Subject: A ten-tool pocket knife for our gift range

Hello,

We run gift shops at heritage sites, and we want our own multi-tool pocket knife, about 50,000 a year. Buyers give it to people who fish, camp and picnic. It should feel like metal in the hand and carry a knotwork beast in raised metal, at least 35 mm long. We'd like to change the motif now and then without paying for a whole new handle.

It has to cut, saw small branches, scale a fish and free the hook, snip thread and tape, lift 26 mm crown caps, open cans, pull corks, pierce leather and draw a 2 mm thread through it, file nails, and turn PH1 screws (ISO 8764) and screws with a 0.8 mm slot.

Shut, it may be at most 105 mm long, 35 mm wide and 22 mm thick, key ring aside, and weigh at most 170 g. The knife edge and saw teeth must then be covered. Where we sell, a knife may be carried only if its blade doesn't lock and is under 76 mm. Tools should still stay put in use, and none should need more than 15 N from a fingernail.

Allow for a strong hand: 4 N m at the blade's joint, 2 at the saw's, 1.8 when lifting caps, 1.2 on cans, a 450 N pull on a cork, and a 20 N thumb on the scissors. It will meet rain, fish and kitchen sinks, and be wiped dry.

It must leave the works for under 15 euros. Our maker is a general cutlery and metal goods firm with presses, machining, wire forming, moulding, casting, heat treatment, grinding and plating, and the usual outside suppliers for forging, sintering, etching and laser cutting.

Regards,
Purchasing

## Design

**What the brief fixes**

The hard limits are ten tools in 22 mm of thickness, a blade that holds without a lock, and a 450 N cork pull. The blade's 4 N m is about 100 N applied 40 mm from its pivot. At 50,000 a year, dies pay for themselves. The 15 euro limit favours repeated outlines and few operations.

**Ten tools in 22 mm**

One layer per tool, with 1.48 mm springs and 0.61 mm liners, makes 10 × 1.48 + 11 × 0.61 = 21.5 mm. Two 3.6 mm scales bring that to 28.7 mm. So tools must share layers: long ones pivot at the lower end, and short ones at either end or the middle of the back.

| Question | Options | Choice |
|---|---|---|
| Layers | ten: 28.7 mm thick; five shared | five: 19.5 mm |
| Holding the tools | lock: barred by law; friction washers: no snap, loosen with wear; spring on a cam | spring |
| Springs | 420, hardened and tempered: more heat treatment and distortion; spring-hard 301 strip | 301 strip |
| Scales | moulded plastic: doesn't feel like metal; milled steel: too costly; zinc casting | zinc |
| Motif | cast into the scale: a new scale die each time; separate plaque | plaque |

From the front, the layers hold:

1. cap lifter, can opener and corkscrew
2. scissors
3. scaler and awl
4. saw and nail file
5. blade and cross-head driver

The worm is 7 mm across, far wider than its layer. Folded, it also lies over the scissor layer, which therefore has no back tool. The upper back of liners and scales is cut away for the folded back tools.

**Snap without a lock**

Each layer has a flat spring along the back. It rests on a tang flat 3.8 mm from the pivot. The round between the flats has a 4.6 mm radius, so turning the tool lifts the spring 0.8 mm, and it drops onto the next flat. Back tools have flats at 2.7 mm and a 3.2 mm cam (corkscrew: 2.45 and 2.95 mm), a lift of 0.5 mm.

Where a back tool shares the spring, the spring's middle must move too. Its hole on the anchor pin is a slot across the handle: it yields sideways but still passes thrust along the handle to the pin. The three identical backsprings also have a lengthwise slot at the upper pin, so that they can't jam between two pins as they bend.

A tool on an end pivot stops open with a shoulder against the spring's end. The blade's meets it about 5.1 mm from the pivot: 4,000 / 5.1 = 784 N. The 2.5 mm pins take this in double shear: 784 / (2 × 4.91) = 80 MPa. Bearing on each liner is 392 / (2.5 × 0.61) = 257 MPa, hence hard-rolled 301 liners.

**Pulling a cork**

The corkscrew pivots at 44.5 mm of the 91 mm handle, which becomes a T-grip. Worm and tang come from one 2.5 mm wire. Pressed flat, the tang is 1.0 × 4.9 mm, and a 0.76 mm brass washer fills the rest of its layer, less 0.08 mm of play. The tang sits nearer the front liner, which takes about two thirds of the pull, 295 N. The 2.2 mm pin then sees 295 / 3.8 = 78 MPa in shear. The tang beside its hole sees 450 / (2.6 × 1.0) = 173 MPa.

**Scissors in one layer**

Two 1.13 mm blades lie face to face in a 2.38 mm layer. The arm swings out on the lower pin and carries the lever on a rivet. A hairpin of 0.25 × 2.1 mm wire reopens them. The rivet's shoulder seats on the arm, so peening can't clamp the lever. A 0.5° bow in the lever presses the edges together. The lever's thumb part is 2.4 mm wide: 20 N × 21 mm / 1.08 mm³ = 390 MPa.

**Materials and processes**

| Pieces | Material | Process and what it asks |
|---|---|---|
| Blade, saw, scaler | 420 stainless | blanked, nicks of blade and saw milled, hardened, ground; a plain heel where the blade's wheel runs out |
| Cap lifter, can opener, awl, file | 420 | blanked, nicks or cuts milled, hardened, ground; the awl's eye is drilled |
| Scissor arm, lever | 420 | blanked, lever cranked in the die, arm's nick milled, hardened, ground; flat inner faces |
| Corkscrew | 420 wire | flattened, coiled, milled, hardened, point ground; one wire size |
| Cross-head driver | 420 rod | flattened, milled, hardened; flutes that run out along the shank |
| Five backsprings | 301 spring strip | blanked, stress relieved, ground; tapered arms without sharp notches |
| Hairpin | 301 wire | wire formed; generous loop |
| Liners | 301, hard-rolled | blanked; five of six alike |
| Spacer | 430 | blanked |
| Pins | brass | cold headed, peened |
| Rivet | 304 | cold headed, peened |
| Collars, washer | brass | blanked |
| Scales | zinc | die cast, satin nickel plated; draft, and coring from behind |
| Inlay | zinc | die cast, plated, blackened and wiped; no undercut |

Tools, except the corkscrew, are 0.04 mm thinner than their springs, because the springs space the liners. The split ring is bought and hangs on a lug of the rear liner.

**Building from the rear**

1. Push the four pins through the lug liner from behind.
2. Lay in the rearmost spring, blade and driver, with a jig lever holding the spring aside. Add a liner and continue forward.
3. Rivet the scissors together, fit their hairpin and drop them in as a unit.
4. Add the front liner and three collars. Peen only until the liners sit tight on the springs and every tool still snaps.
5. Press and glue on the front scale, glue in the inlay, fit the rear scale, and thread on the ring.

**Check against the brief**

One change called for below, the shoulder over the awl's and corkscrew's points, is still missing from the model that follows, and it can't be released without it.

| Target | Verdict |
|---|---|
| 105 × 35 × 22 mm shut | met: 93.5 mm with the lug, about 28 mm over the tools, 19.5 mm |
| 170 g | met: 150 g |
| Blade under 76 mm, no lock | met: 63 mm beyond the handle |
| Edge and teeth covered | met: at rest the blade's point is 2.6 mm inside the liners, and the points of the saw's teeth are over 2 mm inside. Swinging the driver moves the blade's spring 0.5 mm, 37 mm from the blade's pivot. Reckoned as a beam with tapered arms, the spring tilts at its end about 1.35 times as much as a straight line would, which swings the point out by 1.35 × 0.5 × 70 / 37 = 1.3 mm. A point 0.7 mm inside would show; this one stays 1.3 mm inside. The file does the same to the saw, whose teeth stay over 0.7 mm inside |
| Tools stay put in use; nail force up to 15 N | to be tested; estimates run from 2.7 N to 9.5 N, highest at the cap lifter |
| 4, 2, 1.8 and 1.2 N m | not shown, and to be tested: pin shear is low, but the thrust acts off the centreline of the spring's arm and bends it. Alone, that gives 784 N × 6.4 mm / 2.56 mm³ = 1,960 MPa at the blade and about 1,400 MPa at the can opener, against a limit near 1,350. The tang's push on the spring relieves this; by how much must be worked out before release, and if it isn't enough, the arms made deeper and their preload cut, since a deeper arm is strained more by the same lift |
| 450 N on a cork | to be tested: shear is low, but the pin also bends, at about 295 N × 0.85 mm / 1.05 mm³ = 240 MPa. The brass wire's temper must be chosen to yield well above that, or the pin made of steel |
| 20 N on the scissors | met: 390 MPa in the hardened lever, which yields at about 1,300 MPa |
| Metal in the hand; motif of 35 mm, changeable | met: the scales are zinc; the beast is about 39 mm long, on its own plaque |
| Caps, PH1, 0.8 mm slots, 2 mm thread | sizes met: throat for a 26 mm cap, PH1 tip, 0.65 mm flat tip, 2.7 mm eye; the work of all ten tools is to be tested |
| Rain, fish, sinks | to be tested; steels are stainless except the nickel-plated split ring, zinc is plated, joints need oil |
| 15 euros | not costed, which the maker must do before dies are ordered; shared springs and liners, strip springs and cast scales serve it |

**Trade-offs**

- With all tools of a layer part open, a spring reaches an estimated 1,240 MPa against a limit near 1,350. The knife shouldn't be stored so. A margin of 8% on an estimate proves nothing yet: the stress has to be calculated in full for each spring, and the preload reduced where it comes out too high.
- The scaler has no nick and lifts at an estimated 2.7 N at its tip, the lowest force of the end tools.
- The hairpin opens the scissors only far enough for about 15 mm per snip.

One I don't accept: the awl and corkscrew fold along the cut-away back, where the liners don't cover their points. The top end of liners and scales must rise in a shoulder past both points, with room left for the fingernail that lifts the back tools; its height is to be tested against hand and pocket, and the ring's lug may have to move for it.

design.py (build123d, millimetres) builds the pieces and their assembly, and ends with product, the parts list, where each made piece names the folder of its shop programs. Its other words: bodies: what moves as one, the first standing still; joins: how the copies of a body hold; joints: a tree, each at 0 in the pose drawn; after: joints that move first; stops: copies that meet at the end of a range; order: each copy with the way it comes from, and how far; show: about six seconds of the product at work; stands: false if it is held, hung or bolted down; bends: pressed aside as the other moves; in_place: wound, tied or threaded where it sits; yearly: how many are made in a year; spec: the ratings, loads, sizes and flows of such a product.

FILE: design.py
"""Ten-tool slip-joint pocket knife with a knotwork inlay.

Flat pieces are drawn in XY, with the face toward the inlay on top. Handle pieces have x across the handle and y along
it; a tool has its pin at the origin and points along x. An outline is a list of corners, (x, y) or (x, y, radius).
"""
import math
from itertools import accumulate

from build123d import *


# Stack: five layers between six liners, counted from the inlay
liner_t, thin_t, stock_t, thick_t = 0.61, 1.21, 1.52, 1.9  # stock strip
thin_spring_t, spring_t, thick_spring_t = 1.17, 1.48, 1.84  # ground, since the springs space the liners
side_play = 0.04  # tools are ground this much thinner than their springs, and run oiled
scissor_t, tool_t, opener_t = thin_spring_t - side_play, spring_t - side_play, thick_spring_t - side_play
layers = [thick_spring_t, thin_spring_t + thin_t, spring_t, spring_t, spring_t]
liner_y = list(accumulate([t + liner_t for t in layers], initial=liner_t))  # rear faces
layer_y = [y - liner_t for y in liner_y[1:]]
stack_t = liner_y[-1]

# Pins and collars
lower_pin, upper_pin, anchor_pin, back_pin = (3, 7.5), (3, 82.5), (-5.9, 37), (-7.7, 44.5)
large_pins = [lower_pin, upper_pin, anchor_pin]
pin_d, head_d, head_h, peen_d, peen_h = 2.5, 4.2, 0.9, 3.5, 0.4
back_pin_d, back_head_d, back_head_h = 2.2, 3.2, 0.7
pin_play, collar_t = 0.1, 0.76
hole_d, back_hole_d = pin_d + pin_play, back_pin_d + pin_play
liner_holes = [*((p, hole_d) for p in large_pins), (back_pin, back_hole_d)]

# Handle: a barrel with round ends, cut away along the upper half of its back
length, end_r, corner_r = 91, 9, 4.5
top_end = [(4, length, 7), (-4.4, length, corner_r)]
handle = [(9.2, 0, end_r), (10.3, length / 2, 200), (9.5, 83, 14), *top_end, (-4.8, 54.2, 1.5),
          (-10.3, 51.2, corner_r), (-10.35, 31.6, 200), (-9.2, 0, end_r)]
scale_t, dome_r = 3.6, 4
scale_wall, head_play, boss_d = 1.2, 0.3, 6.5
socket_grip, socket_depth = 0.08, 1.3  # the scales are pressed onto the heads and collars of the pivot pins
lug_at, lug_d, lug_hole_d = (-4.1, 90.8), 5.4, 3.4
ring_d, ring_wire, ring_at, ring_tilt = 7.3, 0.7, (-4.5, 91.2), 10

# Inlay
recess_l, recess_w, recess_y, recess_depth = 42, 12, 27, 1.5
inlay_play, inlay_t, rim_w, rim_h, strand_h, weave, body_h = 0.15, 0.9, 0.6, 0.3, 0.55, 0.06, 0.25
strands = [  # width, then points along the middle
    (0.6, (-3.5, 18.9), (-1, 19.7), (1.6, 19.2)),
    (0.7, (2.9, 18.1), (4.1, 14.1), (2.9, 10.1)),
    (0.6, (-4.7, 16.6), (-5.2, 12.8), (-4.3, 9)),
    (0.7, (-2.4, 16.7), (-0.7, 17.3), (1.1, 16.5), (2.1, 14.3), (1.2, 12.1)),
    (0.7, (-3.4, 15.6), (-3.7, 13.2), (-2.4, 10.4)),
    (0.7, (-1.8, 15.7), (-0.1, 16), (1.1, 14.4), (0.6, 12.3), (-1.6, 10.6), (-4, 8.6), (-4.8, 7.2)),
    (0.5, (-1.1, 14.2), (-0.4, 14.7), (0.1, 14.1)),
    (0.9, (-4.6, 17.9), (-3.1, 15.9), (-1.2, 13.5), (0, 12.8)),
    (1, (3.1, 19.1), (2, 18.2), (0.9, 16.8)),
    (0.6, (-2.4, 13.5), (-2.2, 12.5), (-0.9, 12.3)),
    (0.7, (0.5, 12), (2.4, 9.3), (4.2, 6.6), (4.2, 4.1), (3, 2.3), (0.5, 0.8), (-1.5, -0.7), (-2.7, -2.8),
     (-3, -5.4), (-1.9, -7), (-0.3, -8.7), (0.3, -10.9), (-0.4, -12.2)),
    (0.7, (-2, 9.9), (-0.2, 7.7), (1.5, 6.5), (2.6, 7.1), (2.8, 8.6)),
    (1, (1.8, 6.4), (1.6, 4.8), (1.1, 3.9)),
    (0.6, (3.8, 3.6), (2.5, 4.8), (1.1, 3.7), (-0.8, 3.7), (-2.6, 2.4), (-4.6, -0.6), (-5.1, -3.3), (-4.7, -5.8)),
    (0.6, (-4.6, -5.7), (-4.5, -8.1), (-2.8, -9), (-1.4, -10.5), (-0.5, -12.3)),
    (2.2, (-5.6, 6), (-4.3, 6.3), (-3.2, 6.3)),
    (1.3, (-2.3, 4.9), (-3.4, 3.5), (-5.1, 2)),
    (0.6, (0.5, -2), (1.1, -0.2), (2.4, 0.8)),
    (0.6, (2.3, 0.9), (2.6, -1.5), (1.8, -3.3), (0, -4), (-1.7, -3.9)),
    (0.6, (-1.6, -4), (-1, -2.5), (0.3, -2), (1.4, -2.4)),
    (0.7, (-2.7, -5.2), (2.2, -4.8)),
    (0.6, (2.3, -4.9), (2.3, -6), (-0.2, -8.3)),
    (0.7, (2.1, -3), (3.1, -4.7), (3.5, -6.7)),
    (1.1, (4.3, 1.2), (3.8, -2), (3.9, -4.2)),
    (0.7, (4, -2.1), (4.9, -0.9)),
    (0.7, (4, -4.3), (4.9, -2.8)),
    (0.7, (2.3, -8.8), (1.7, -7.8), (3.1, -6.9), (4.5, -8.4), (4.8, -11.3)),
    (0.8, (1.4, -8.3), (1.5, -11.1), (2.4, -13.9)),
    (0.6, (3.5, -7.4), (2.9, -9.5), (1.7, -11)),
    (0.7, (3.2, -9.8), (4.5, -12.9), (4.6, -15.5), (3, -15)),
    (0.5, (2.3, -14.2), (4.2, -13)),
    (0.9, (-0.8, -12.3), (-0.1, -13.5), (1.1, -14.4), (2.4, -16.9), (3.8, -18.6)),
    (0.6, (-0.2, -12.9), (1.3, -11.4)),
    (0.6, (-4.8, -8.2), (-4.8, -10.5), (-4.1, -12.1)),
    (0.6, (-5, -13.2), (-3.6, -12), (-1.7, -12.9)),
    (0.6, (-4.9, -13.3), (-3.5, -14.1), (-1.6, -13.3), (-0.5, -14.8), (-0.2, -16.2), (-0.8, -17.8)),
    (0.5, (-3.6, -14.2), (-2.8, -15.7)),
    (0.8, (-4.5, -17.6), (-3.9, -16.4), (-2.7, -16), (-1.8, -17.3), (-0.3, -19), (1.3, -19.3), (1.8, -18.4), (1.2, -17.1), (0.1, -16.4)),
    (0.6, (-3.8, -18.5), (-2.5, -19.2), (-1.2, -18.5))]
bodies = [  # the lower relief between the strands: the beast's neck and trunk
    (2, (2.7, 3.2), (-0.8, 2), (-3.3, -0.9), (-4, -4), (-3.3, -7.2)),
    (1.8, (0.6, 4.9), (-2.6, 8.4), (-4.4, 12.7), (-4, 16), (-0.7, 18.5), (2.4, 17), (3, 13.8), (2.1, 11)),
    (1.7, (-1.2, -6), (1.2, -5.8))]

# Tangs: a spring lies on a flat with the tool closed or open, and rides on the radius between
tang_r, tang_flat, cam_corner = 4.6, 3.8, 0.4
shoulder_x, shoulder_y = 3, 6.4  # the stop of the open tool; closed, it is flush with the liners
kick_x, long_kick_x = 6, 13.5  # the long kick keeps edge and teeth off the spring when a hand grips the closed knife
back_flat, back_lift = 2.7, 0.5
lifter_rest = 3.5  # the closed cap lifter stands out by this angle, which bares its nick
# Backsprings: how far they stand into the tangs when unloaded; the play of the pins takes 0.1 of it at each
preload, opener_preload, scissor_preload, seat_preload = 0.5, 0.35, 0.9, 0.65
seat_travel, seat_top, relief_r = 1.1, 49, 2.2
eye_travel = 0.8  # the eye of a backspring rocks along the handle as the spring bends

# A nail nick is (middle of its wall, direction, cutter diameter, depth); it is milled, not coined
nick_slope, nick_cutter_w = 19, 2
blade_edge, blade_belly_r = [(15.5, 1.8), (57.6, 0.6), (70.3, -4)], 55  # the point stays covered while the driver tilts the spring
blade_grind, blade_hone, blade_land = 4, 18, 0.4  # the two bevels, and the thickness that the first alone would leave at the edge
blade_nick = ((47, -10.4), -6, 80, 0.55)  # on the rear face
saw_at, saw_slope, saw_teeth, saw_pitch, saw_depth, saw_bevel = (15.4, 2.1), -9.6, 18, 3.07, 2.5, 26
saw_taper, saw_heel = 1.2, 9  # both flanks thin toward the back, from this far behind the teeth, to clear the kerf
saw_nick = ((58, -9.7), -4, 100, 0.6)
scaler_at, scaler_slope, scaler_teeth, scaler_pitch, scaler_depth = (18.3, -0.1), -6.8, 15, 3.07, 1.9
lifter_nick = ((16.9, 7.3), 192, 50, 0.6)
driver_x, driver_taper, driver_t = 34, 7, 0.65  # flat tip for 0.8 mm screw slots
opener_edge, opener_bevel = [(34.6, -3.2), (22, -1.5)], 25
opener_nick = ((21, -8.1), -6, 50, 0.55)
awl_eye, awl_eye_d, awl_chamfer_d, awl_bevel, awl_land = (33.6, 0.3), 2.7, 3.2, 55, 0.15
awl_point = [(35.4, -1.8), (39.3, 0.1), (35, 2.5)]
file_from, file_pitch, file_cuts, file_depth = 11.2, 0.68, 31, 0.28

# Scissors
rivet_at, rivet_d, rivet_shoulder_d, rivet_sink = (44.2, -1.8), 1.9, 2.4, 0.4
lever_hole_d = rivet_shoulder_d + pin_play
lever_play = 0.02  # under the rivet's head, when its shoulder is peened tight on the arm
arm_edge, lever_edge, scissor_bevel = [(53, -4.2), (72.6, -3.5)], [(30.4, 0.7), (9.3, 1.7)], 60
arm_nick = ((34.5, -8.5), 0, 16, 0.6)
crank_x, crank_angle, crank_r, crank_rise = -7.4, 15, 2, 0.6
bow_x, bow_angle, bow_l = 6, 0.5, 27  # the lever's blade is set toward the arm: it takes up the rivet's play, and the edges press as they cross
lever_shut, lever_wide, lever_stroke = -4.3, -136, 12  # against the arm, and how far the hairpin opens it
lever_ledge, lever_stop = -3.1, 3.3  # where its end lands on the spacer, and on the arm
hairpin_at, hairpin_slope, hairpin_back, hairpin_leg = (15.4, -1.7), -4.3, 17.2, 8.5
hairpin_t, hairpin_w, hairpin_r, hairpin_loop = 0.25, 2.1, 1.35, 160
toe_l, toe_angle = 5.5, 32
curl_r, curl_angle, curl_grip = 1.6, 240, 0.1  # the curl is sprung into a pocket that is this much smaller across

# Corkscrew and cross-head driver: rod with one end pressed flat, in these multiples of its diameter
flat_t, flat_w, flat_blend = 0.4, 1.96, 1.2
worm_wire = 2.5
worm_r, worm_pitch, worm_offset, worm_crest_x, worm_from, worm_turn = 2.25, 7.2, 0.4, 12.5, 270, 810
point_roll, point_bend, point_r = 47, 95, 2.3  # the end of the wire is turned inward and forward, so that the point bites first
point_l, point_d, prick_l = 3.4, 0.6, 0.25  # ground after coiling, so its taper is straight
worm_flat_x, worm_flat, worm_t = 9.2, flat_w * worm_wire / 2, flat_t * worm_wire
washer_t, washer_d = 0.76, 4.4  # makes the corkscrew's tang up to the thickness of its layer
cross_d, cross_flat_x, cross_l = 3.7, 10.4, 38
cross_z = tool_t - cross_d / 2  # the shank is flush with the front of the tang, so that it folds clear of the file
# PH1 tip to ISO 8764: wings 0.5 thick at the point, between flutes that rise 7 degrees; their roots are plain vees
cross_tip_d, cross_cone, wing_t, flute_rise, wing_l, flute_l = 1.27, 26.5, 0.5, 7, 2.8, 8.5
cross_cone_l = (cross_d - cross_tip_d) / 2 / math.tan(math.radians(cross_cone))
flute_root = [(cross_l - back, wing_t / math.sqrt(2) + back * math.tan(math.radians(flute_rise))) for back in (0, wing_l)]
flute_root.append((cross_l - flute_l, cross_d / 2))

blade_a, saw_a, scaler_a, scissors_a, lever_a, lifter_a, awl_a, cross_a = 31, 17, 49, 74, -50, -7, 145, 176


def outline(corners):
    """A face with straight sides and rounded corners."""
    with BuildSketch() as face:
        with BuildLine():
            FilletPolyline([c[:2] for c in corners], radius=[c[2] if len(c) > 2 else 0 for c in corners], close=True)
        make_face()
    return face.sketch


def turned(corners, at, angle):
    """Corners turned about the origin, then moved."""
    c, s = math.cos(math.radians(angle)), math.sin(math.radians(angle))
    return [(at[0] + x * c - y * s, at[1] + x * s + y * c, *r) for x, y, *r in corners]


def plate(face, t, holes):
    """A flat blank with round holes, each (centre, diameter)."""
    with BuildPart() as part:
        with BuildSketch():
            add(face)
            for at, d in holes:
                with Locations(at):
                    Circle(d / 2, mode=Mode.SUBTRACT)
        extrude(amount=t)
    return part.part


def revolved(profile):
    with BuildPart() as part:
        with BuildSketch(Plane.XZ):
            Polygon(*profile, align=None)
        revolve()
    return part.part


def cammed(corners, r):
    """An outline whose end is cut to a cam of radius r about the pin, with eased corners."""
    with BuildSketch() as waste:
        Rectangle(3 * r, 3 * r, align=(Align.MAX, Align.CENTER))
        Circle(r, mode=Mode.SUBTRACT)
    with BuildSketch() as face:
        add(outline(corners))
        add(waste.sketch, mode=Mode.SUBTRACT)
        fillet(face.vertices().filter_by(lambda v: v.X < 0 and abs(math.hypot(v.X, v.Y) - r) < 1e-4), cam_corner)
    return face.sketch


def end_tool(corners, kick=kick_x, side=1, rest=0):
    """An outline on the cam tang: the kick, a flat for closed, the round end, and a flat up to the shoulder for open."""
    shut = turned([(kick, tang_flat), (kick / 2, tang_flat - 0.3, 5), (0, tang_flat), (-2 * tang_r, tang_flat)], (0, 0), rest)
    flats = [*shut, (-2 * tang_r, -tang_flat), (shoulder_x, -tang_flat, 0.3)]
    return cammed([(x, side * y, *r) for x, y, *r in flats] + corners, tang_r)


def back_tool(corners, flat=back_flat):
    """An outline on the squared tang: one corner is the cam, the other is rounded about the pin to pass the spring's step."""
    return cammed([(-flat, flat, flat), (-flat, -flat), *corners], flat + back_lift)


def nick_place(nick, z):
    """The wall of a nail nick in the face at z; the cutter's axis leans toward the tool's back."""
    return Pos(*nick[0], z) * Rot(0, 0, nick[1]) * Rot(0, 0 if z else 180, 0) * Rot(90 + nick_slope, 0, 0)


def nail_nick(nick, z):
    d, depth = nick[2:]
    with BuildPart() as disc:
        with Locations(nick_place(nick, z) * Pos(0, d / 2 - depth, -nick_cutter_w / 2)):
            Cylinder(d / 2, nick_cutter_w)
    return disc.part


def bevel(a, b, z, angle):
    """What the wheel takes off left of the edge from a to b, rising from z; a negative angle is on the underside."""
    way, slope, up = Vector(b) - Vector(a), math.tan(math.radians(angle)), math.copysign(1, angle)
    top = (opener_t - z if angle > 0 else -z) + 0.05 * up
    with BuildPart() as wedge:
        with BuildSketch(Plane((*a, z), x_dir=(-way.Y, way.X, 0), z_dir=way)):
            Polygon((-0.5, -0.5 * slope), (top / slope, top), (-0.5, top), align=None)
        extrude(amount=way.length)
    return wedge.part


def run_out(a, b, before=0.0, after=0.0):
    """The edge from a to b, drawn on past its ends."""
    way = (Vector(b) - Vector(a)).normalized()
    return tuple(Vector(a) - way * before)[:2], tuple(Vector(b) + way * after)[:2]


def blade_blank():
    heel, belly, tip = blade_edge
    return end_tool([(shoulder_x, -shoulder_y, 0.4), (59, -13.5, 28), tip, (*belly, blade_belly_r), heel, (14.9, tang_flat, 0.8)], long_kick_x)


def blade_line():
    """The cutting edge, from the heel on past the tip."""
    with BuildLine() as edge:
        FilletPolyline(*blade_edge[:2], run_out(*blade_edge[1:], after=3)[1], radius=blade_belly_r)
    return edge.wire()


def make_blade():
    grind, hone = math.tan(math.radians(blade_grind)), math.tan(math.radians(blade_hone))
    hone_w, grind_w, edge = blade_land / 2 / (hone - grind), tool_t / 2 / grind, blade_line()
    with BuildPart() as wheel:
        with BuildSketch(Plane(edge @ 0 + (0, 0, tool_t / 2), x_dir=(edge % 0).rotate(Axis.Z, 90), z_dir=edge % 0)):
            Polygon((0.3, -0.3 * hone - 0.01), (-hone_w, hone_w * hone), (-grind_w, (tool_t + blade_land) / 2), (0.3, tool_t), align=None)
        sweep(path=edge)
    with BuildPart() as part:
        add(plate(blade_blank(), tool_t, [((0, 0), hole_d)]))
        add(wheel.part, mode=Mode.SUBTRACT)
        add(wheel.part.mirror(Plane.XY.offset(tool_t / 2)), mode=Mode.SUBTRACT)
        add(nail_nick(blade_nick, 0), mode=Mode.SUBTRACT)
    return part.part


def saw_blank():
    teeth = [(k * saw_pitch / 2, saw_depth * (k % 2), 0.1) for k in range(2 * saw_teeth, -1, -1)]
    return end_tool([(shoulder_x, -shoulder_y, 0.4), (69.8, -11.6, 9), (75.8, -5.4, 1.4), (71.6, -4.6, 0.3),
                     *turned(teeth, saw_at, saw_slope), (14.5, tang_flat - 0.1, 0.6)], long_kick_x)


def saw_bevels():
    """Each tooth is ground to a point, from the front and from the rear in turn."""
    rise = saw_depth * math.tan(math.radians(saw_bevel))
    return [(*turned([((k + 1) * saw_pitch, saw_depth), (k * saw_pitch, saw_depth)], saw_at, saw_slope),
             *((rise, -saw_bevel) if k % 2 else (tool_t - rise, saw_bevel))) for k in range(saw_teeth)]


def saw_flanks():
    """Planes through the points of the teeth, each with z pointing out of the metal."""
    return [Pos(*saw_at, z) * Rot(0, 0, saw_slope) * Pos(-saw_heel, saw_depth) * Rot(lean, 0, 0)
            for z, lean in ((tool_t, saw_taper), (0, 180 - saw_taper))]


def make_saw():
    with BuildPart() as part:
        add(plate(saw_blank(), tool_t, [((0, 0), hole_d)]))
        with Locations(*saw_flanks()):
            Box(80, 30, 1, align=(Align.MIN, Align.CENTER, Align.MIN), mode=Mode.SUBTRACT)
        add([bevel(*b) for b in saw_bevels()], mode=Mode.SUBTRACT)
        add(nail_nick(saw_nick, tool_t), mode=Mode.SUBTRACT)
    return part.part


def scaler_blank():
    scallops = [(k * scaler_pitch / 2, scaler_depth * (k % 2), 0.65) for k in range(2 * scaler_teeth, -1, -1)]
    fork = [(72.9, -9.1, 0.5), (70.9, -7.1, 0.6), (73.1, -4.8, 0.7), (65.4, -3.8, 1)]
    return end_tool([(shoulder_x, -shoulder_y, 0.4), *fork, *turned(scallops, scaler_at, scaler_slope), (16.8, 2.4, 1)], long_kick_x)


def make_scaler():
    return plate(scaler_blank(), tool_t, [((0, 0), hole_d)])


def lifter_blank():
    hook = [(11.4, 5, 4.6), (10.7, -2.9, 1.8), (14.9, -2.6, 0.7), (14.3, -5.3, 1.5), (8, -4.7, 1.5)]  # for a 26 mm crown cap
    return end_tool([(shoulder_x, 5.3, 0.4), (22.5, 9.4, 2), (33.4, 6.9, 0.5), (driver_x, 4, 0.5), (27.3, 1.7, 2), *hook], side=-1, rest=lifter_rest)


def driver_bevels():
    rise = (opener_t - driver_t) / 2
    angle = math.degrees(math.atan(rise / driver_taper))
    return [((driver_x, 0), (driver_x, 10), z, a) for z, a in ((opener_t - rise, angle), (rise, -angle))]


def make_cap_lifter():
    with BuildPart() as part:
        add(plate(lifter_blank(), opener_t, [((0, 0), hole_d)]))
        add([bevel(*b) for b in driver_bevels()], mode=Mode.SUBTRACT)
        add(nail_nick(lifter_nick, opener_t), mode=Mode.SUBTRACT)
    return part.part


def opener_blank():
    hook = [(21, -5, 1.5), (14, -4.6, 2.5), (14.5, 1.2, 1.5), (18.5, 0.8, 0.6), (18, 3.2, 1.2)]  # catches under the can's rim
    return end_tool([(shoulder_x, -5.5, 0.6), (25.5, -10.8, 14), (32, -7.1, 5), opener_edge[0], (*opener_edge[1], 0.4), *hook])


def opener_bevels():
    return [(*run_out(*opener_edge, 1, 1.5), 0.05, opener_bevel)]


def make_can_opener():
    with BuildPart() as part:
        add(plate(opener_blank(), opener_t, [((0, 0), hole_d)]))
        add([bevel(*b) for b in opener_bevels()], mode=Mode.SUBTRACT)
        add(nail_nick(opener_nick, opener_t), mode=Mode.SUBTRACT)
    return part.part


def arm_blank():
    """A round pocket grips the hairpin's curl; from there the shank falls away, so that the whole hairpin can flex."""
    eye_r = curl_r + hairpin_t / 2
    seat = turned([(20.8, -0.4, 3), (4, -0.4, 2), (2, 0, 2), (0, 0), (0, eye_r), (1.5, eye_r + 0.8)], hairpin_at, hairpin_slope)
    with BuildSketch() as face:
        add(end_tool([(shoulder_x, -shoulder_y, 0.4), (13, -4.7, 30), (26.3, -5.2, 8), (34.3, -11.4, 5), (41.5, -5.6, 9), (52.2, -5.9, 0.6),
                      (*arm_edge[0], 0.6), (*arm_edge[1], 0.3), (64.5, 0.8, 22), (40.7, 1.9, 1), *seat,
                      (17, lever_stop, 0.8), (9, lever_stop, 5)]))
        with Locations(turned([(0, eye_r)], hairpin_at, hairpin_slope)):
            Circle(eye_r - curl_grip / 2, mode=Mode.SUBTRACT)
    return face.sketch


def arm_bevels():
    return [(*run_out(*arm_edge, -0.6, 1), 0.05, scissor_bevel)]


def make_scissor_arm():
    with BuildPart() as part:
        add(plate(arm_blank(), scissor_t, [((0, 0), hole_d)]))
        with Locations((*rivet_at, scissor_t)):
            CounterSinkHole(rivet_d / 2, rivet_d / 2 + rivet_sink, counter_sink_angle=90)
        add([bevel(*b) for b in arm_bevels()], mode=Mode.SUBTRACT)
        add(nail_nick(arm_nick, scissor_t), mode=Mode.SUBTRACT)
    return part.part


def lever_blank():
    thumb = [(-20, 3.4, 15), (-29, 5.7, 1.1), (-29.5, 3.3, 1.1), (-20, 1, 15)]  # its end lands on the arm
    return outline([(-3.4, -3.8, 1), (22.5, -3.3, 22), (*lever_edge[0], 0.3), (*lever_edge[1], 0.6), (8, 3.4, 0.6), *thumb, (-6.7, 1, 2.5)])


def lever_bevels():
    return [(*run_out(*lever_edge, 1, -0.6), scissor_t - 0.05, -scissor_bevel)]

def make_scissor_lever():
    """The shank is cranked halfway into the arm's plane, so that it meets both the hairpin and the spacer's ledge."""
    mid_r, mid = crank_r + thin_t / 2, scissor_t / 2
    x, run = crank_x - mid_r * math.tan(math.radians(crank_angle / 2)), crank_rise / math.tan(math.radians(crank_angle))
    with BuildPart() as part:
        with BuildSketch(Plane.XZ):
            with BuildLine():
                FilletPolyline(turned([(bow_l, 0)], (bow_x, mid), bow_angle)[0], (bow_x, mid), (x, mid),
                               (x - run, mid + crank_rise), (-40, mid + crank_rise), radius=mid_r)
            trace(line_width=scissor_t)
        extrude(amount=8, both=True)
        extrude(lever_blank(), 4, both=True, mode=Mode.INTERSECT)
        with Locations(Rot(180, 0, 0)):
            CounterSinkHole(lever_hole_d / 2, lever_hole_d / 2 + rivet_sink, counter_sink_angle=90)
        add([bevel(*b) for b in lever_bevels()], mode=Mode.SUBTRACT)
    return part.part


def rivet_profile(tail):
    """Half section from the sunk head on through the given tail. The shoulder seats on the arm, so that peening can't clamp the lever."""
    r, cone = rivet_shoulder_d / 2, lever_hole_d / 2 + rivet_sink - lever_play
    return [(0, 0), (cone - 0.1, 0), (cone - 0.1, 0.1), (r, cone - r), (r, scissor_t), (rivet_d / 2, scissor_t), *tail]


def make_scissor_rivet():
    r, top = rivet_d / 2, 2 * scissor_t
    return revolved(rivet_profile([(r, top - rivet_sink), (r + rivet_sink, top), (0, top)]))


def hairpin_path():
    """From the curl along the back and round the loop to the toe, which is turned up so that the lever presses on it alone."""
    with BuildLine() as path:
        back = Line((0, hairpin_t / 2), (hairpin_back, hairpin_t / 2))
        JernArc(back @ 0, -(back % 0), curl_r, -curl_angle)
        loop = JernArc(back @ 1, back % 1, hairpin_r, hairpin_loop)
        leg = PolarLine(loop @ 1, hairpin_leg, direction=loop % 1)
        bend = JernArc(leg @ 1, leg % 1, hairpin_r, -toe_angle)
        PolarLine(bend @ 1, toe_l, direction=bend % 1)
    return path.wire()


def make_scissor_spring():
    """A hairpin of flat spring wire, as wide as both blades, drawn unloaded."""
    with BuildPart() as part:
        with BuildSketch():
            trace(hairpin_path(), line_width=hairpin_t)
        extrude(amount=hairpin_w)
    return part.part


def awl_blank():
    return back_tool([(3, -back_flat, 2), (7, -0.3, 3), (*awl_point[0], 2), (*awl_point[1], 0.1), (*awl_point[2], 2), (6, back_flat)])


def awl_bevels():
    return [(*run_out(a, b, 1, 1), awl_land, awl_bevel) for a, b in zip(awl_point, awl_point[1:])]


def make_awl():
    with BuildPart() as part:
        add(plate(awl_blank(), tool_t, [((0, 0), back_hole_d)]))
        with Locations((*awl_eye, tool_t)):
            CounterSinkHole(awl_eye_d / 2, awl_chamfer_d / 2, counter_sink_angle=90)
        add([bevel(*b) for b in awl_bevels()], mode=Mode.SUBTRACT)
    return part.part


def file_blank():
    return back_tool([(40.3, -back_flat, 1), (35.6, back_flat, 9)])


def make_nail_file():
    with BuildPart() as part:
        add(plate(file_blank(), tool_t, [((0, 0), back_hole_d)]))
        with BuildSketch(Plane.XZ):
            with Locations([(file_from + k * file_pitch, tool_t) for k in range(file_cuts)]):
                RegularPolygon(file_depth, 4)
        extrude(amount=2 * back_flat, both=True, mode=Mode.SUBTRACT)
    return part.part


def trimmed_tang(flat, reach):
    return back_tool([(reach, -flat), (reach, flat)], flat)


def pressed_tang(d, t, end, z, flat):
    """The flat of a rod along x, t thick and lying on z = 0, trimmed and pierced, and its blend into the round at height z."""
    with BuildPart() as part:
        with BuildSketch(Plane.YZ.offset(end)) as section:
            with Locations((0, t / 2)):
                Rectangle(flat_w * d, t)
        with BuildSketch(Plane.YZ.offset(end + flat_blend * d)):
            with Locations((0, z)):
                Circle(d / 2)
        loft()
        extrude(section.sketch, -flat - end)
        extrude(trimmed_tang(flat, 2 * end), d, both=True, mode=Mode.INTERSECT)
        Hole(back_hole_d / 2)
    return part.part


def worm_path():
    """From the tang's neck into the coil, and out of it to the root of the point."""
    z, neck_x = worm_t / 2, worm_flat_x + flat_blend * worm_wire
    axis = Plane((worm_crest_x + worm_pitch * worm_from / 360, worm_offset, z), x_dir=(0, 1, 0), z_dir=(1, 0, 0))
    coil = axis * Rot(0, 0, worm_from) * Edge.make_helix(worm_pitch, worm_pitch * worm_turn / 360, worm_r)
    inward = Vector(0, worm_offset - (coil @ 1).Y, z - (coil @ 1).Z).normalized()
    way = inward.cross(axis.z_dir)
    toward = inward.rotate(Axis((0, 0, 0), way), point_roll)
    hook = Edge.make_circle(point_r, Plane(coil @ 1 + toward * point_r, x_dir=-toward, z_dir=way.cross(toward)), 0, point_bend)
    with BuildLine() as path:
        Spline((neck_x, 0, z), (neck_x + 2, -1, z - 0.3), (neck_x + 4, -1.8, z - 1.4), coil @ 0, tangents=[(1, 0, 0), coil % 0])
        add(coil)
        Spline(coil @ 1, hook @ 1, tangents=[coil % 1, hook % 1])
    return path.wire()


def point_place():
    path = worm_path()
    return Plane(path @ 1, z_dir=path % 1).location


def make_corkscrew():
    path, r = worm_path(), worm_wire / 2
    with BuildPart() as worm:
        with BuildSketch(Plane(path @ 0, z_dir=path % 0)):
            Circle(r)
        sweep(path=path)
        add(point_place() * revolved([(0, 0), (r, 0), (point_d / 2, point_l), (point_d / 2 - prick_l, point_l + prick_l), (0, point_l + prick_l)]))
    with BuildPart() as part:
        add([pressed_tang(worm_wire, worm_t, worm_flat_x, worm_t / 2, worm_flat), worm.part])
    return part.part


def make_cross_driver():
    r, neck_x = cross_d / 2, cross_flat_x + flat_blend * cross_d
    axis = Plane((0, 0, cross_z), x_dir=(0, 1, 0), z_dir=(1, 0, 0))
    with BuildPart() as flute:
        for x, root in flute_root:
            with BuildSketch(Plane.XY.offset(x)):
                Polygon((root, 0), (root + r, -r), (root + r, r), align=None)
        loft(ruled=True)
    with BuildPart() as part:
        add(pressed_tang(cross_d, tool_t, cross_flat_x, cross_z, back_flat))
        add(axis * revolved([(0, neck_x), (r, neck_x), (r, cross_l - cross_cone_l), (cross_tip_d / 2, cross_l), (0, cross_l)]))
        add([axis * Rot(0, 0, a) * flute.part for a in range(0, 360, 90)], mode=Mode.SUBTRACT)
    return part.part


def make_tang_washer():
    return plate(Circle(washer_d / 2), washer_t, [((0, 0), back_hole_d)])


def lower_pad(kick):
    """The end of a spring as it sits on the lower tang, from the kick round to the handle's back."""
    face, end = lower_pin[0] - tang_flat, lower_pin[1] - shoulder_x
    return [(face, lower_pin[1] + kick + 0.7, 0.6), (face, end, 0.4), (-7.7, end, 0.8), (-9.4, 8.5, 8), (-10.3, 30, 200)]


def back_seat(flat):
    """The step that stops a back tool, a round relief where the spring is bent most, and the seat."""
    seat, step = back_pin[0] + flat, back_pin[1] - flat
    return [(-10.3, step, 0.3), (-9.1, step, 0.5), (-8.4, step - 1, 1), (seat, step - 1, relief_r), (seat, seat_top, 30)]


def idle_arm(slot=0):
    """The eye on the upper pin, longer by its slot if it has one, and the arm that leads to it."""
    foot = 79.6 - slot
    return [*top_end[::-1], (6.3, 87.2, 0.8), (5.9, foot, 2.9), (-2.7, foot, 2), (-2.6, 75, 30), (-1.2, 60, 100)]


full_back = handle[6:4:-1]  # a layer without a back tool is solid round the back pin


def unloaded(corners, lower, middle, upper=0, at=back_pin[1]):
    """A spring as it is blanked: bowed, so that its ends stand so far into their tangs, and its seat into the back tool."""
    a, b = lower_pin[1], upper_pin[1]

    def bow(y):
        chord = lower + (upper - lower) * (y - a) / (b - a)
        return chord - (middle + lower + (upper - lower) * (at - a) / (b - a)) * (y - a) * (y - b) / ((at - a) * (at - b))
    return outline([(x + bow(min(y, b + shoulder_x)), y, *r) for x, y, *r in corners])


def slotted(spring):
    """The slot lets the middle of a spring give way to the back tool, while the anchor pin takes the thrust of the open tool."""
    with BuildSketch() as face:
        add(spring)
        with Locations((anchor_pin[0] - seat_travel / 2, anchor_pin[1])):
            SlotCenterToCenter(seat_travel, hole_d, mode=Mode.SUBTRACT)
    return face.sketch


def make_backspring():
    """Both arms taper, so that they share the bending. The eye is slotted, so that the spring can't jam between its pins."""
    corners = [*back_seat(back_flat), *idle_arm(eye_travel), (-0.2, 43, 30), (-0.2, 39, 4), (-3, 34.6, 3), (-6.4, 32.7, 4.5), (-7, 22.2, 2.5), *lower_pad(long_kick_x)]
    with BuildSketch() as face:
        add(slotted(unloaded(corners, preload, seat_preload)))
        with Locations((upper_pin[0], upper_pin[1] - eye_travel / 2)):
            SlotCenterToCenter(eye_travel, hole_d, rotation=90, mode=Mode.SUBTRACT)
    return plate(face.sketch, spring_t, [])


def make_scissor_backspring():
    """It rocks on the anchor pin, and clears the back pin."""
    corners = [*full_back, *idle_arm(), (-0.4, 53, 10), (-3, 42, 10), (-3, 34.5, 3), (-6, 32, 6), (-7, 14.5, 2.5), *lower_pad(kick_x)]
    return plate(unloaded(corners, scissor_preload, 0, at=anchor_pin[1]), thin_spring_t, [(p, hole_d) for p in (upper_pin, anchor_pin, back_pin)])


def make_opener_spring():
    """It is strained between three tangs: the two openers' at its ends and the corkscrew's in its seat."""
    face, end = upper_pin[0] - tang_flat, upper_pin[1] + shoulder_x
    upper_arm = [(-4.6, end, 0.6), (face, end, 0.4), (face, upper_pin[1] - kick_x - 0.7, 0.6), (-2.7, 75, 1.5), (-2.4, 68, 30), (-1.8, 56, 100), (-1.3, 46, 20)]
    lower_arm = [(-0.9, 40, 3), (-3.2, 34.6, 3), (-6.9, 33, 4), (-7.5, 22, 100), (-7.7, 14.3, 2)]
    corners = [*back_seat(worm_flat), *upper_arm, *lower_arm, *lower_pad(kick_x)]
    return plate(slotted(unloaded(corners, opener_preload, seat_preload, opener_preload)), thick_spring_t, [])


def make_spacer():
    """Fills the lever's half of the scissor layer: its foot guides the arm's tang, and its ledge holds the folded scissors shut."""
    foot = [(lever_ledge, 16, 2), (7, 11.5, 3), (7, 2.6, 1), (3.5, 0, 7), *handle[:6:-1]]
    return plate(outline([*full_back, *idle_arm(), (-0.6, 38, 6), (lever_ledge, 33, 6), *foot]), thin_t, liner_holes)


def make_liner():
    return plate(outline(handle), liner_t, liner_holes)


def make_lug_liner():
    with BuildSketch() as face:
        add(outline(handle))
        with Locations(lug_at):
            Circle(lug_d / 2)
        fillet(face.vertices().filter_by(lambda v: abs(math.dist((v.X, v.Y), lug_at) - lug_d / 2) < 1e-4 and v.Y < length), 0.6)
    return plate(face.sketch, liner_t, [*liner_holes, (lug_at, lug_hole_d)])


def pin_profile(d, head, height, tail):
    return [(0, -height), (head / 2 - 0.2, -height), (head / 2, 0.2 - height), (head / 2, 0), (d / 2, 0), *tail]


def peened(d, grip, across):
    return [(d / 2, grip), (across / 2, grip), (across / 2, grip + peen_h / 2), (d / 2, grip + peen_h), (0, grip + peen_h)]


def make_pin():
    return revolved(pin_profile(pin_d, head_d, head_h, peened(pin_d, stack_t + collar_t, peen_d)))


def make_back_pin():
    return revolved(pin_profile(back_pin_d, back_head_d, back_head_h, peened(back_pin_d, stack_t, back_head_d)))


def make_collar():
    return plate(Circle(head_d / 2), collar_t, [((0, 0), hole_d)])


def dome(inset):
    """The outside of a scale, or the room within its wall. The rounding runs out below the rim, which gives the draft."""
    with BuildPart() as part:
        with BuildSketch(Plane.XY.offset(-1)):
            add(outline(handle))
            if inset:
                offset(amount=-inset)
        extrude(amount=scale_t - inset + 1)
        fillet(part.edges().group_by(Axis.Z)[-1], dome_r - inset)
        split(bisect_by=Plane.XY)
    return part.part


def scale_shell(floor=False):
    """Cored from behind, with sockets over the ends of the pivot pins, and a floor for the inlay's recess."""
    with BuildPart() as room:
        add(dome(scale_wall))
        if floor:
            with Locations((0, 0, socket_depth)):
                Box(length, 2 * (recess_y + recess_l / 2 + scale_wall), scale_t, align=(Align.CENTER, Align.CENTER, Align.MIN), mode=Mode.SUBTRACT)
        with Locations(lower_pin, upper_pin):
            Cylinder(boss_d / 2, 2 * scale_t, mode=Mode.SUBTRACT)
        with BuildSketch():
            with Locations(lower_pin, upper_pin):
                Circle((head_d - socket_grip) / 2)
        extrude(amount=socket_depth)
        with BuildSketch():
            with Locations(back_pin):
                Circle((back_head_d + head_play) / 2)
        extrude(amount=back_head_h + 0.1)
    with BuildPart() as part:
        add(dome(0))
        add(room.part, mode=Mode.SUBTRACT)
    return part.part


def make_front_scale():
    with BuildPart() as part:
        add(scale_shell(floor=True))
        with BuildSketch(Plane.XY.offset(scale_t - recess_depth)):
            with Locations((0, recess_y)):
                SlotOverall(recess_l, recess_w, rotation=90)
        extrude(amount=2 * recess_depth, mode=Mode.SUBTRACT)
    return part.part


def make_rear_scale():
    return scale_shell().mirror(Plane.XY)  # plain


def strand(width, points, height):
    """A half-round cord of the relief."""
    with BuildPart() as part:
        with BuildLine(Plane.XY.offset(inlay_t - 0.03)):
            Spline(*points)
        middle = part.pending_edges[0]
        with BuildSketch(Plane(middle @ 0, x_dir=(middle % 0).rotate(Axis.Z, 90), z_dir=middle % 0)):
            Ellipse(width / 2, height)
        sweep()
    return part.part


def make_inlay():
    """The strands differ a little in height, so that they pass over and under each other."""
    with BuildPart() as part:
        with BuildSketch() as plaque:
            SlotOverall(recess_l - 2 * inlay_play, recess_w - 2 * inlay_play, rotation=90)
        extrude(amount=inlay_t + rim_h)
        with BuildSketch(Plane.XY.offset(inlay_t)):
            offset(plaque.sketch, -rim_w)
        extrude(amount=rim_h, mode=Mode.SUBTRACT)
        for width, *points in bodies:
            add(strand(width, points, body_h))
        for k, (width, *points) in enumerate(strands):
            add(strand(width, points, strand_h - weave * (k % 3)))
        extrude(plaque.sketch, recess_depth, mode=Mode.INTERSECT)
    return part.part


def make_split_ring():
    """Two coils that lie on each other."""
    with BuildPart() as part:
        with BuildSketch(Plane.XZ):
            with Locations((ring_d / 2, -0.45 * ring_wire), (ring_d / 2, 0.45 * ring_wire)):
                Circle(ring_wire / 2)
        revolve()
    return part.part


def place(at, y, angle=0):
    """A flat piece in the handle, with its rear face at y."""
    return Location((at[0], y, at[1]), (90, 0, angle))


origin = (0, 0)
tool_y = [y - side_play / 2 for y in layer_y]
arm_y = tool_y[1] - thin_t
lever_y = arm_y + scissor_t
ring_y = stack_t - liner_t / 2
rivet, hairpin = turned([rivet_at, hairpin_at], lower_pin, scissors_a)

if __name__ == "__main__":
    liner, backspring, pin, collar = make_liner(), make_backspring(), make_pin(), make_collar()
    assembly = Compound(children=[
        *[place(origin, y) * liner for y in liner_y[:-1]],  # Liner
        place(origin, stack_t) * make_lug_liner(),  # Lug liner-1
        place(origin, layer_y[0]) * make_opener_spring(),  # Opener spring-1
        place(origin, layer_y[1] - thin_t) * make_scissor_backspring(),  # Scissor backspring-1
        place(origin, layer_y[1]) * make_spacer(),  # Spacer-1
        *[place(origin, y) * backspring for y in layer_y[2:]],  # Backspring
        *[place(p, stack_t) * pin for p in large_pins],  # Pin
        *[place(p, 0) * collar for p in large_pins],  # Collar
        place(back_pin, stack_t) * make_back_pin(),  # Back pin-1
        place(upper_pin, tool_y[0], lifter_a) * make_cap_lifter(),  # Cap lifter-1
        place(lower_pin, tool_y[0], 90) * make_can_opener(),  # Can opener-1
        place(back_pin, tool_y[0] - washer_t - side_play / 2, 180) * make_corkscrew(),  # Corkscrew-1
        place(back_pin, layer_y[0]) * make_tang_washer(),  # Tang washer-1
        place(lower_pin, arm_y, scissors_a) * make_scissor_arm(),  # Scissor arm-1
        place(rivet, lever_y, lever_a) * make_scissor_lever(),  # Scissor lever-1
        place(rivet, lever_y) * make_scissor_rivet(),  # Scissor rivet-1
        place(hairpin, arm_y + hairpin_w / 2, scissors_a + hairpin_slope) * make_scissor_spring(),  # Scissor spring-1
        place(lower_pin, tool_y[2], scaler_a) * make_scaler(),  # Scaler-1
        place(back_pin, tool_y[2], awl_a) * make_awl(),  # Awl-1
        place(lower_pin, tool_y[3], saw_a) * make_saw(),  # Saw-1
        place(back_pin, tool_y[3], 90) * make_nail_file(),  # Nail file-1
        place(lower_pin, tool_y[4], blade_a) * make_blade(),  # Blade-1
        place(back_pin, tool_y[4], cross_a) * make_cross_driver(),  # Cross driver-1
        place(origin, 0) * make_front_scale(),  # Front scale-1
        place(origin, stack_t) * make_rear_scale(),  # Rear scale-1
        place((0, recess_y), recess_depth - scale_t) * make_inlay(),  # Inlay-1
        Location((ring_at[0], ring_y, ring_at[1]), (0, -ring_tilt, 0)) * Pos(ring_d / 2, 0, 0) * make_split_ring(),  # Split ring-1
    ])

steel = {"material": "stainless steel 420", "finish": "stainless steel"}
brass = {"material": "brass C260", "finish": "brass"}
pieces = {
    **dict.fromkeys(["Blade", "Saw", "Scaler", "Cap lifter", "Can opener", "Scissor arm", "Scissor lever", "Awl", "Nail file"], steel),
    **dict.fromkeys(["Corkscrew", "Cross driver"], {**steel, "finish": "polished stainless steel"}),
    # The backsprings are leaves that bend edgewise by up to 1.5 mm; drawn unloaded, they stand into the tangs
    **dict.fromkeys(["Backspring", "Opener spring", "Scissor backspring", "Scissor spring"],
                    {**steel, "material": "stainless spring steel 301", "flexible": True}),
    **dict.fromkeys(["Liner", "Lug liner"], {**steel, "material": "stainless spring steel 301"}),  # hard-rolled, to bear the pins
    "Spacer": {**steel, "material": "stainless steel 430"},
    **dict.fromkeys(["Front scale", "Rear scale"], {"material": "zinc", "finish": "satin nickel"}),
    "Inlay": {"material": "zinc", "finish": "antique nickel", "inside": "black paint"},
    "Tang washer": brass, "Collar": brass, "Pin": {**brass, "set": True}, "Back pin": {**brass, "set": True},
    "Scissor rivet": {**steel, "material": "stainless steel 304", "set": True}}

tools = {"Cap lifter": (upper_pin, "Opener spring-1", lifter_a, lifter_rest - 90, 90),
         "Can opener": (lower_pin, "Opener spring-1", 90, 90, -90),
         "Corkscrew": (back_pin, "Opener spring-1", 180, 92, 180),  # closed, the worm lands on the spring
         "Scissor arm": (lower_pin, "Scissor backspring-1", scissors_a, 90, -90),
         "Scaler": (lower_pin, "Backspring-1", scaler_a, 90, -90),
         "Awl": (back_pin, "Backspring-1", awl_a, 90, 180),
         "Saw": (lower_pin, "Backspring-2", saw_a, 90, -90),
         "Nail file": (back_pin, "Backspring-2", 90, 90, 180),
         "Blade": (lower_pin, "Backspring-3", blade_a, 90, -90),
         "Cross driver": (back_pin, "Backspring-3", cross_a, 90, 180)}
closed = {name.lower(): shut - posed for name, (_, _, posed, shut, _) in tools.items()}
opened = {name.lower(): out - posed for name, (_, _, posed, _, out) in tools.items()}
cut, wide = scissors_a + lever_shut - lever_a, scissors_a + lever_wide - lever_a
front, rear = [0, -1, 0], [0, 1, 0]
working_torque = {"blade": 4, "saw": 2, "cap lifter": 1.8, "can opener": 1.2}  # N m, from a hand's full force, against the open stop


def hinge(name, at, on="handle", y=0, **more):
    return {"name": name, "type": "hinge", "on": on, "moves": name, "at": [at[0], y, at[1]], "axis": front, **more}


def put(*copies, way=front):
    return [{"put": [copy], "from": way, "travel": 20} for copy in copies]


product = {
    "name": "Multi-tool pocket knife with knotwork inlay",
    "yearly": 50000,
    "pieces": {**{name: {"folder": name.lower().replace(" ", "_"), **piece} for name, piece in pieces.items()},
               "Split ring": {"bought": "split ring 8 x 0.7", "material": "spring steel", "finish": "nickel"}},
    "bodies": {"handle": ["Lug liner-1"], **{name.lower(): [f"{name}-1"] for name in tools}, "ring": ["Split ring-1"],
               "scissor arm": ["Scissor arm-1", "Scissor rivet-1", "Scissor spring-1"], "scissor lever": ["Scissor lever-1"]},
    "joins": [*[[f"Pin-{k}", f"Collar-{k}", "stake"] for k in (1, 2, 3)], ["Back pin-1", "Liner-1", "stake"],
              ["Scissor rivet-1", "Scissor arm-1", "stake"], ["Scissor spring-1", "Scissor arm-1", "press"],
              *[[scale, f"{end}-{k}", "press"] for scale, end in (("Front scale-1", "Collar"), ("Rear scale-1", "Pin")) for k in (1, 2)],
              ["Front scale-1", "Liner-1", "glue"], ["Rear scale-1", "Lug liner-1", "glue"], ["Inlay-1", "Front scale-1", "glue"]],
    "joints": [*[hinge(name.lower(), at, range=sorted([shut - posed, out - posed]), holds_by=[spring, f"{name}-1"],
                       **({"after": {"scissor lever": cut}} if name == "Scissor arm" else {}))
                 for name, (at, spring, posed, shut, out) in tools.items()],
               # The hairpin returns the lever through its stroke; beyond that it swings by hand, against the rivet's friction
               hinge("scissor lever", rivet, "scissor arm", range=[wide, cut], after={"scissor arm": opened["scissor arm"]}, holds_by="hand"),
               hinge("ring", ring_at, y=ring_y, slack=True)],
    "stops": [*[{"joint": name.lower(), "at": end[name.lower()], "between": [f"{name}-1", spring]}
                for name, (_, spring, *_) in tools.items() for end in (closed, opened)],
              *[{"joint": "scissor lever", "at": end, "between": ["Scissor lever-1", "Scissor arm-1"]} for end in (wide, cut)]],
    "bends": [*[[spring, f"{name}-1"] for name, (_, spring, *_) in tools.items()], ["Scissor spring-1", "Scissor lever-1"]],

    # A lever on the jig holds each spring aside while its tools go in, and the pins are peened once the collars are on
    "order": [{"put": ["Lug liner-1"]}, *put("Pin-1", "Pin-2", "Pin-3", "Back pin-1", way=rear),
              *put("Backspring-3", "Blade-1", "Cross driver-1", "Liner-5", "Backspring-2", "Saw-1", "Nail file-1", "Liner-4",
                   "Backspring-1", "Scaler-1", "Awl-1", "Liner-3", "Spacer-1", "Scissor backspring-1"),
              {"group": "scissors", "steps": [{"put": ["Scissor arm-1"]}, *put("Scissor lever-1", "Scissor rivet-1", way=rear), *put("Scissor spring-1")]},
              *put("@scissors", "Liner-2", "Opener spring-1", "Cap lifter-1", "Can opener-1", "Tang washer-1", "Corkscrew-1", "Liner-1",
                   "Collar-1", "Collar-2", "Collar-3", "Front scale-1", "Inlay-1"),
              *put("Rear scale-1", way=rear), {"put": ["Split ring-1"], "in_place": "threaded"}],
    "show": [{"move": {**closed, "scissor arm": opened["scissor arm"]}, "seconds": 1.3},
             {"move": {"scissor lever": cut}, "seconds": 0.7},
             *[{"move": {"scissor lever": cut - gap}, "seconds": 0.25} for gap in (lever_stroke, 0, lever_stroke, 0)],
             {"move": {"scissor arm": closed["scissor arm"]}, "seconds": 1},
             {"move": {name: opened[name] for name in ("blade", "cap lifter", "corkscrew")}, "seconds": 1.3},
             {"move": {name: opened[name] / 2 for name in ("saw", "scaler", "can opener", "nail file")}, "seconds": 1}],
    "stands": False,
    "spec": {"grams": 150, "loads": [{"on": "Corkscrew-1", "newtons": 450, "way": [-1, 0, 0]},
                                     *[{"joint": joint, "newton_metres": torque} for joint, torque in working_torque.items()]]}}
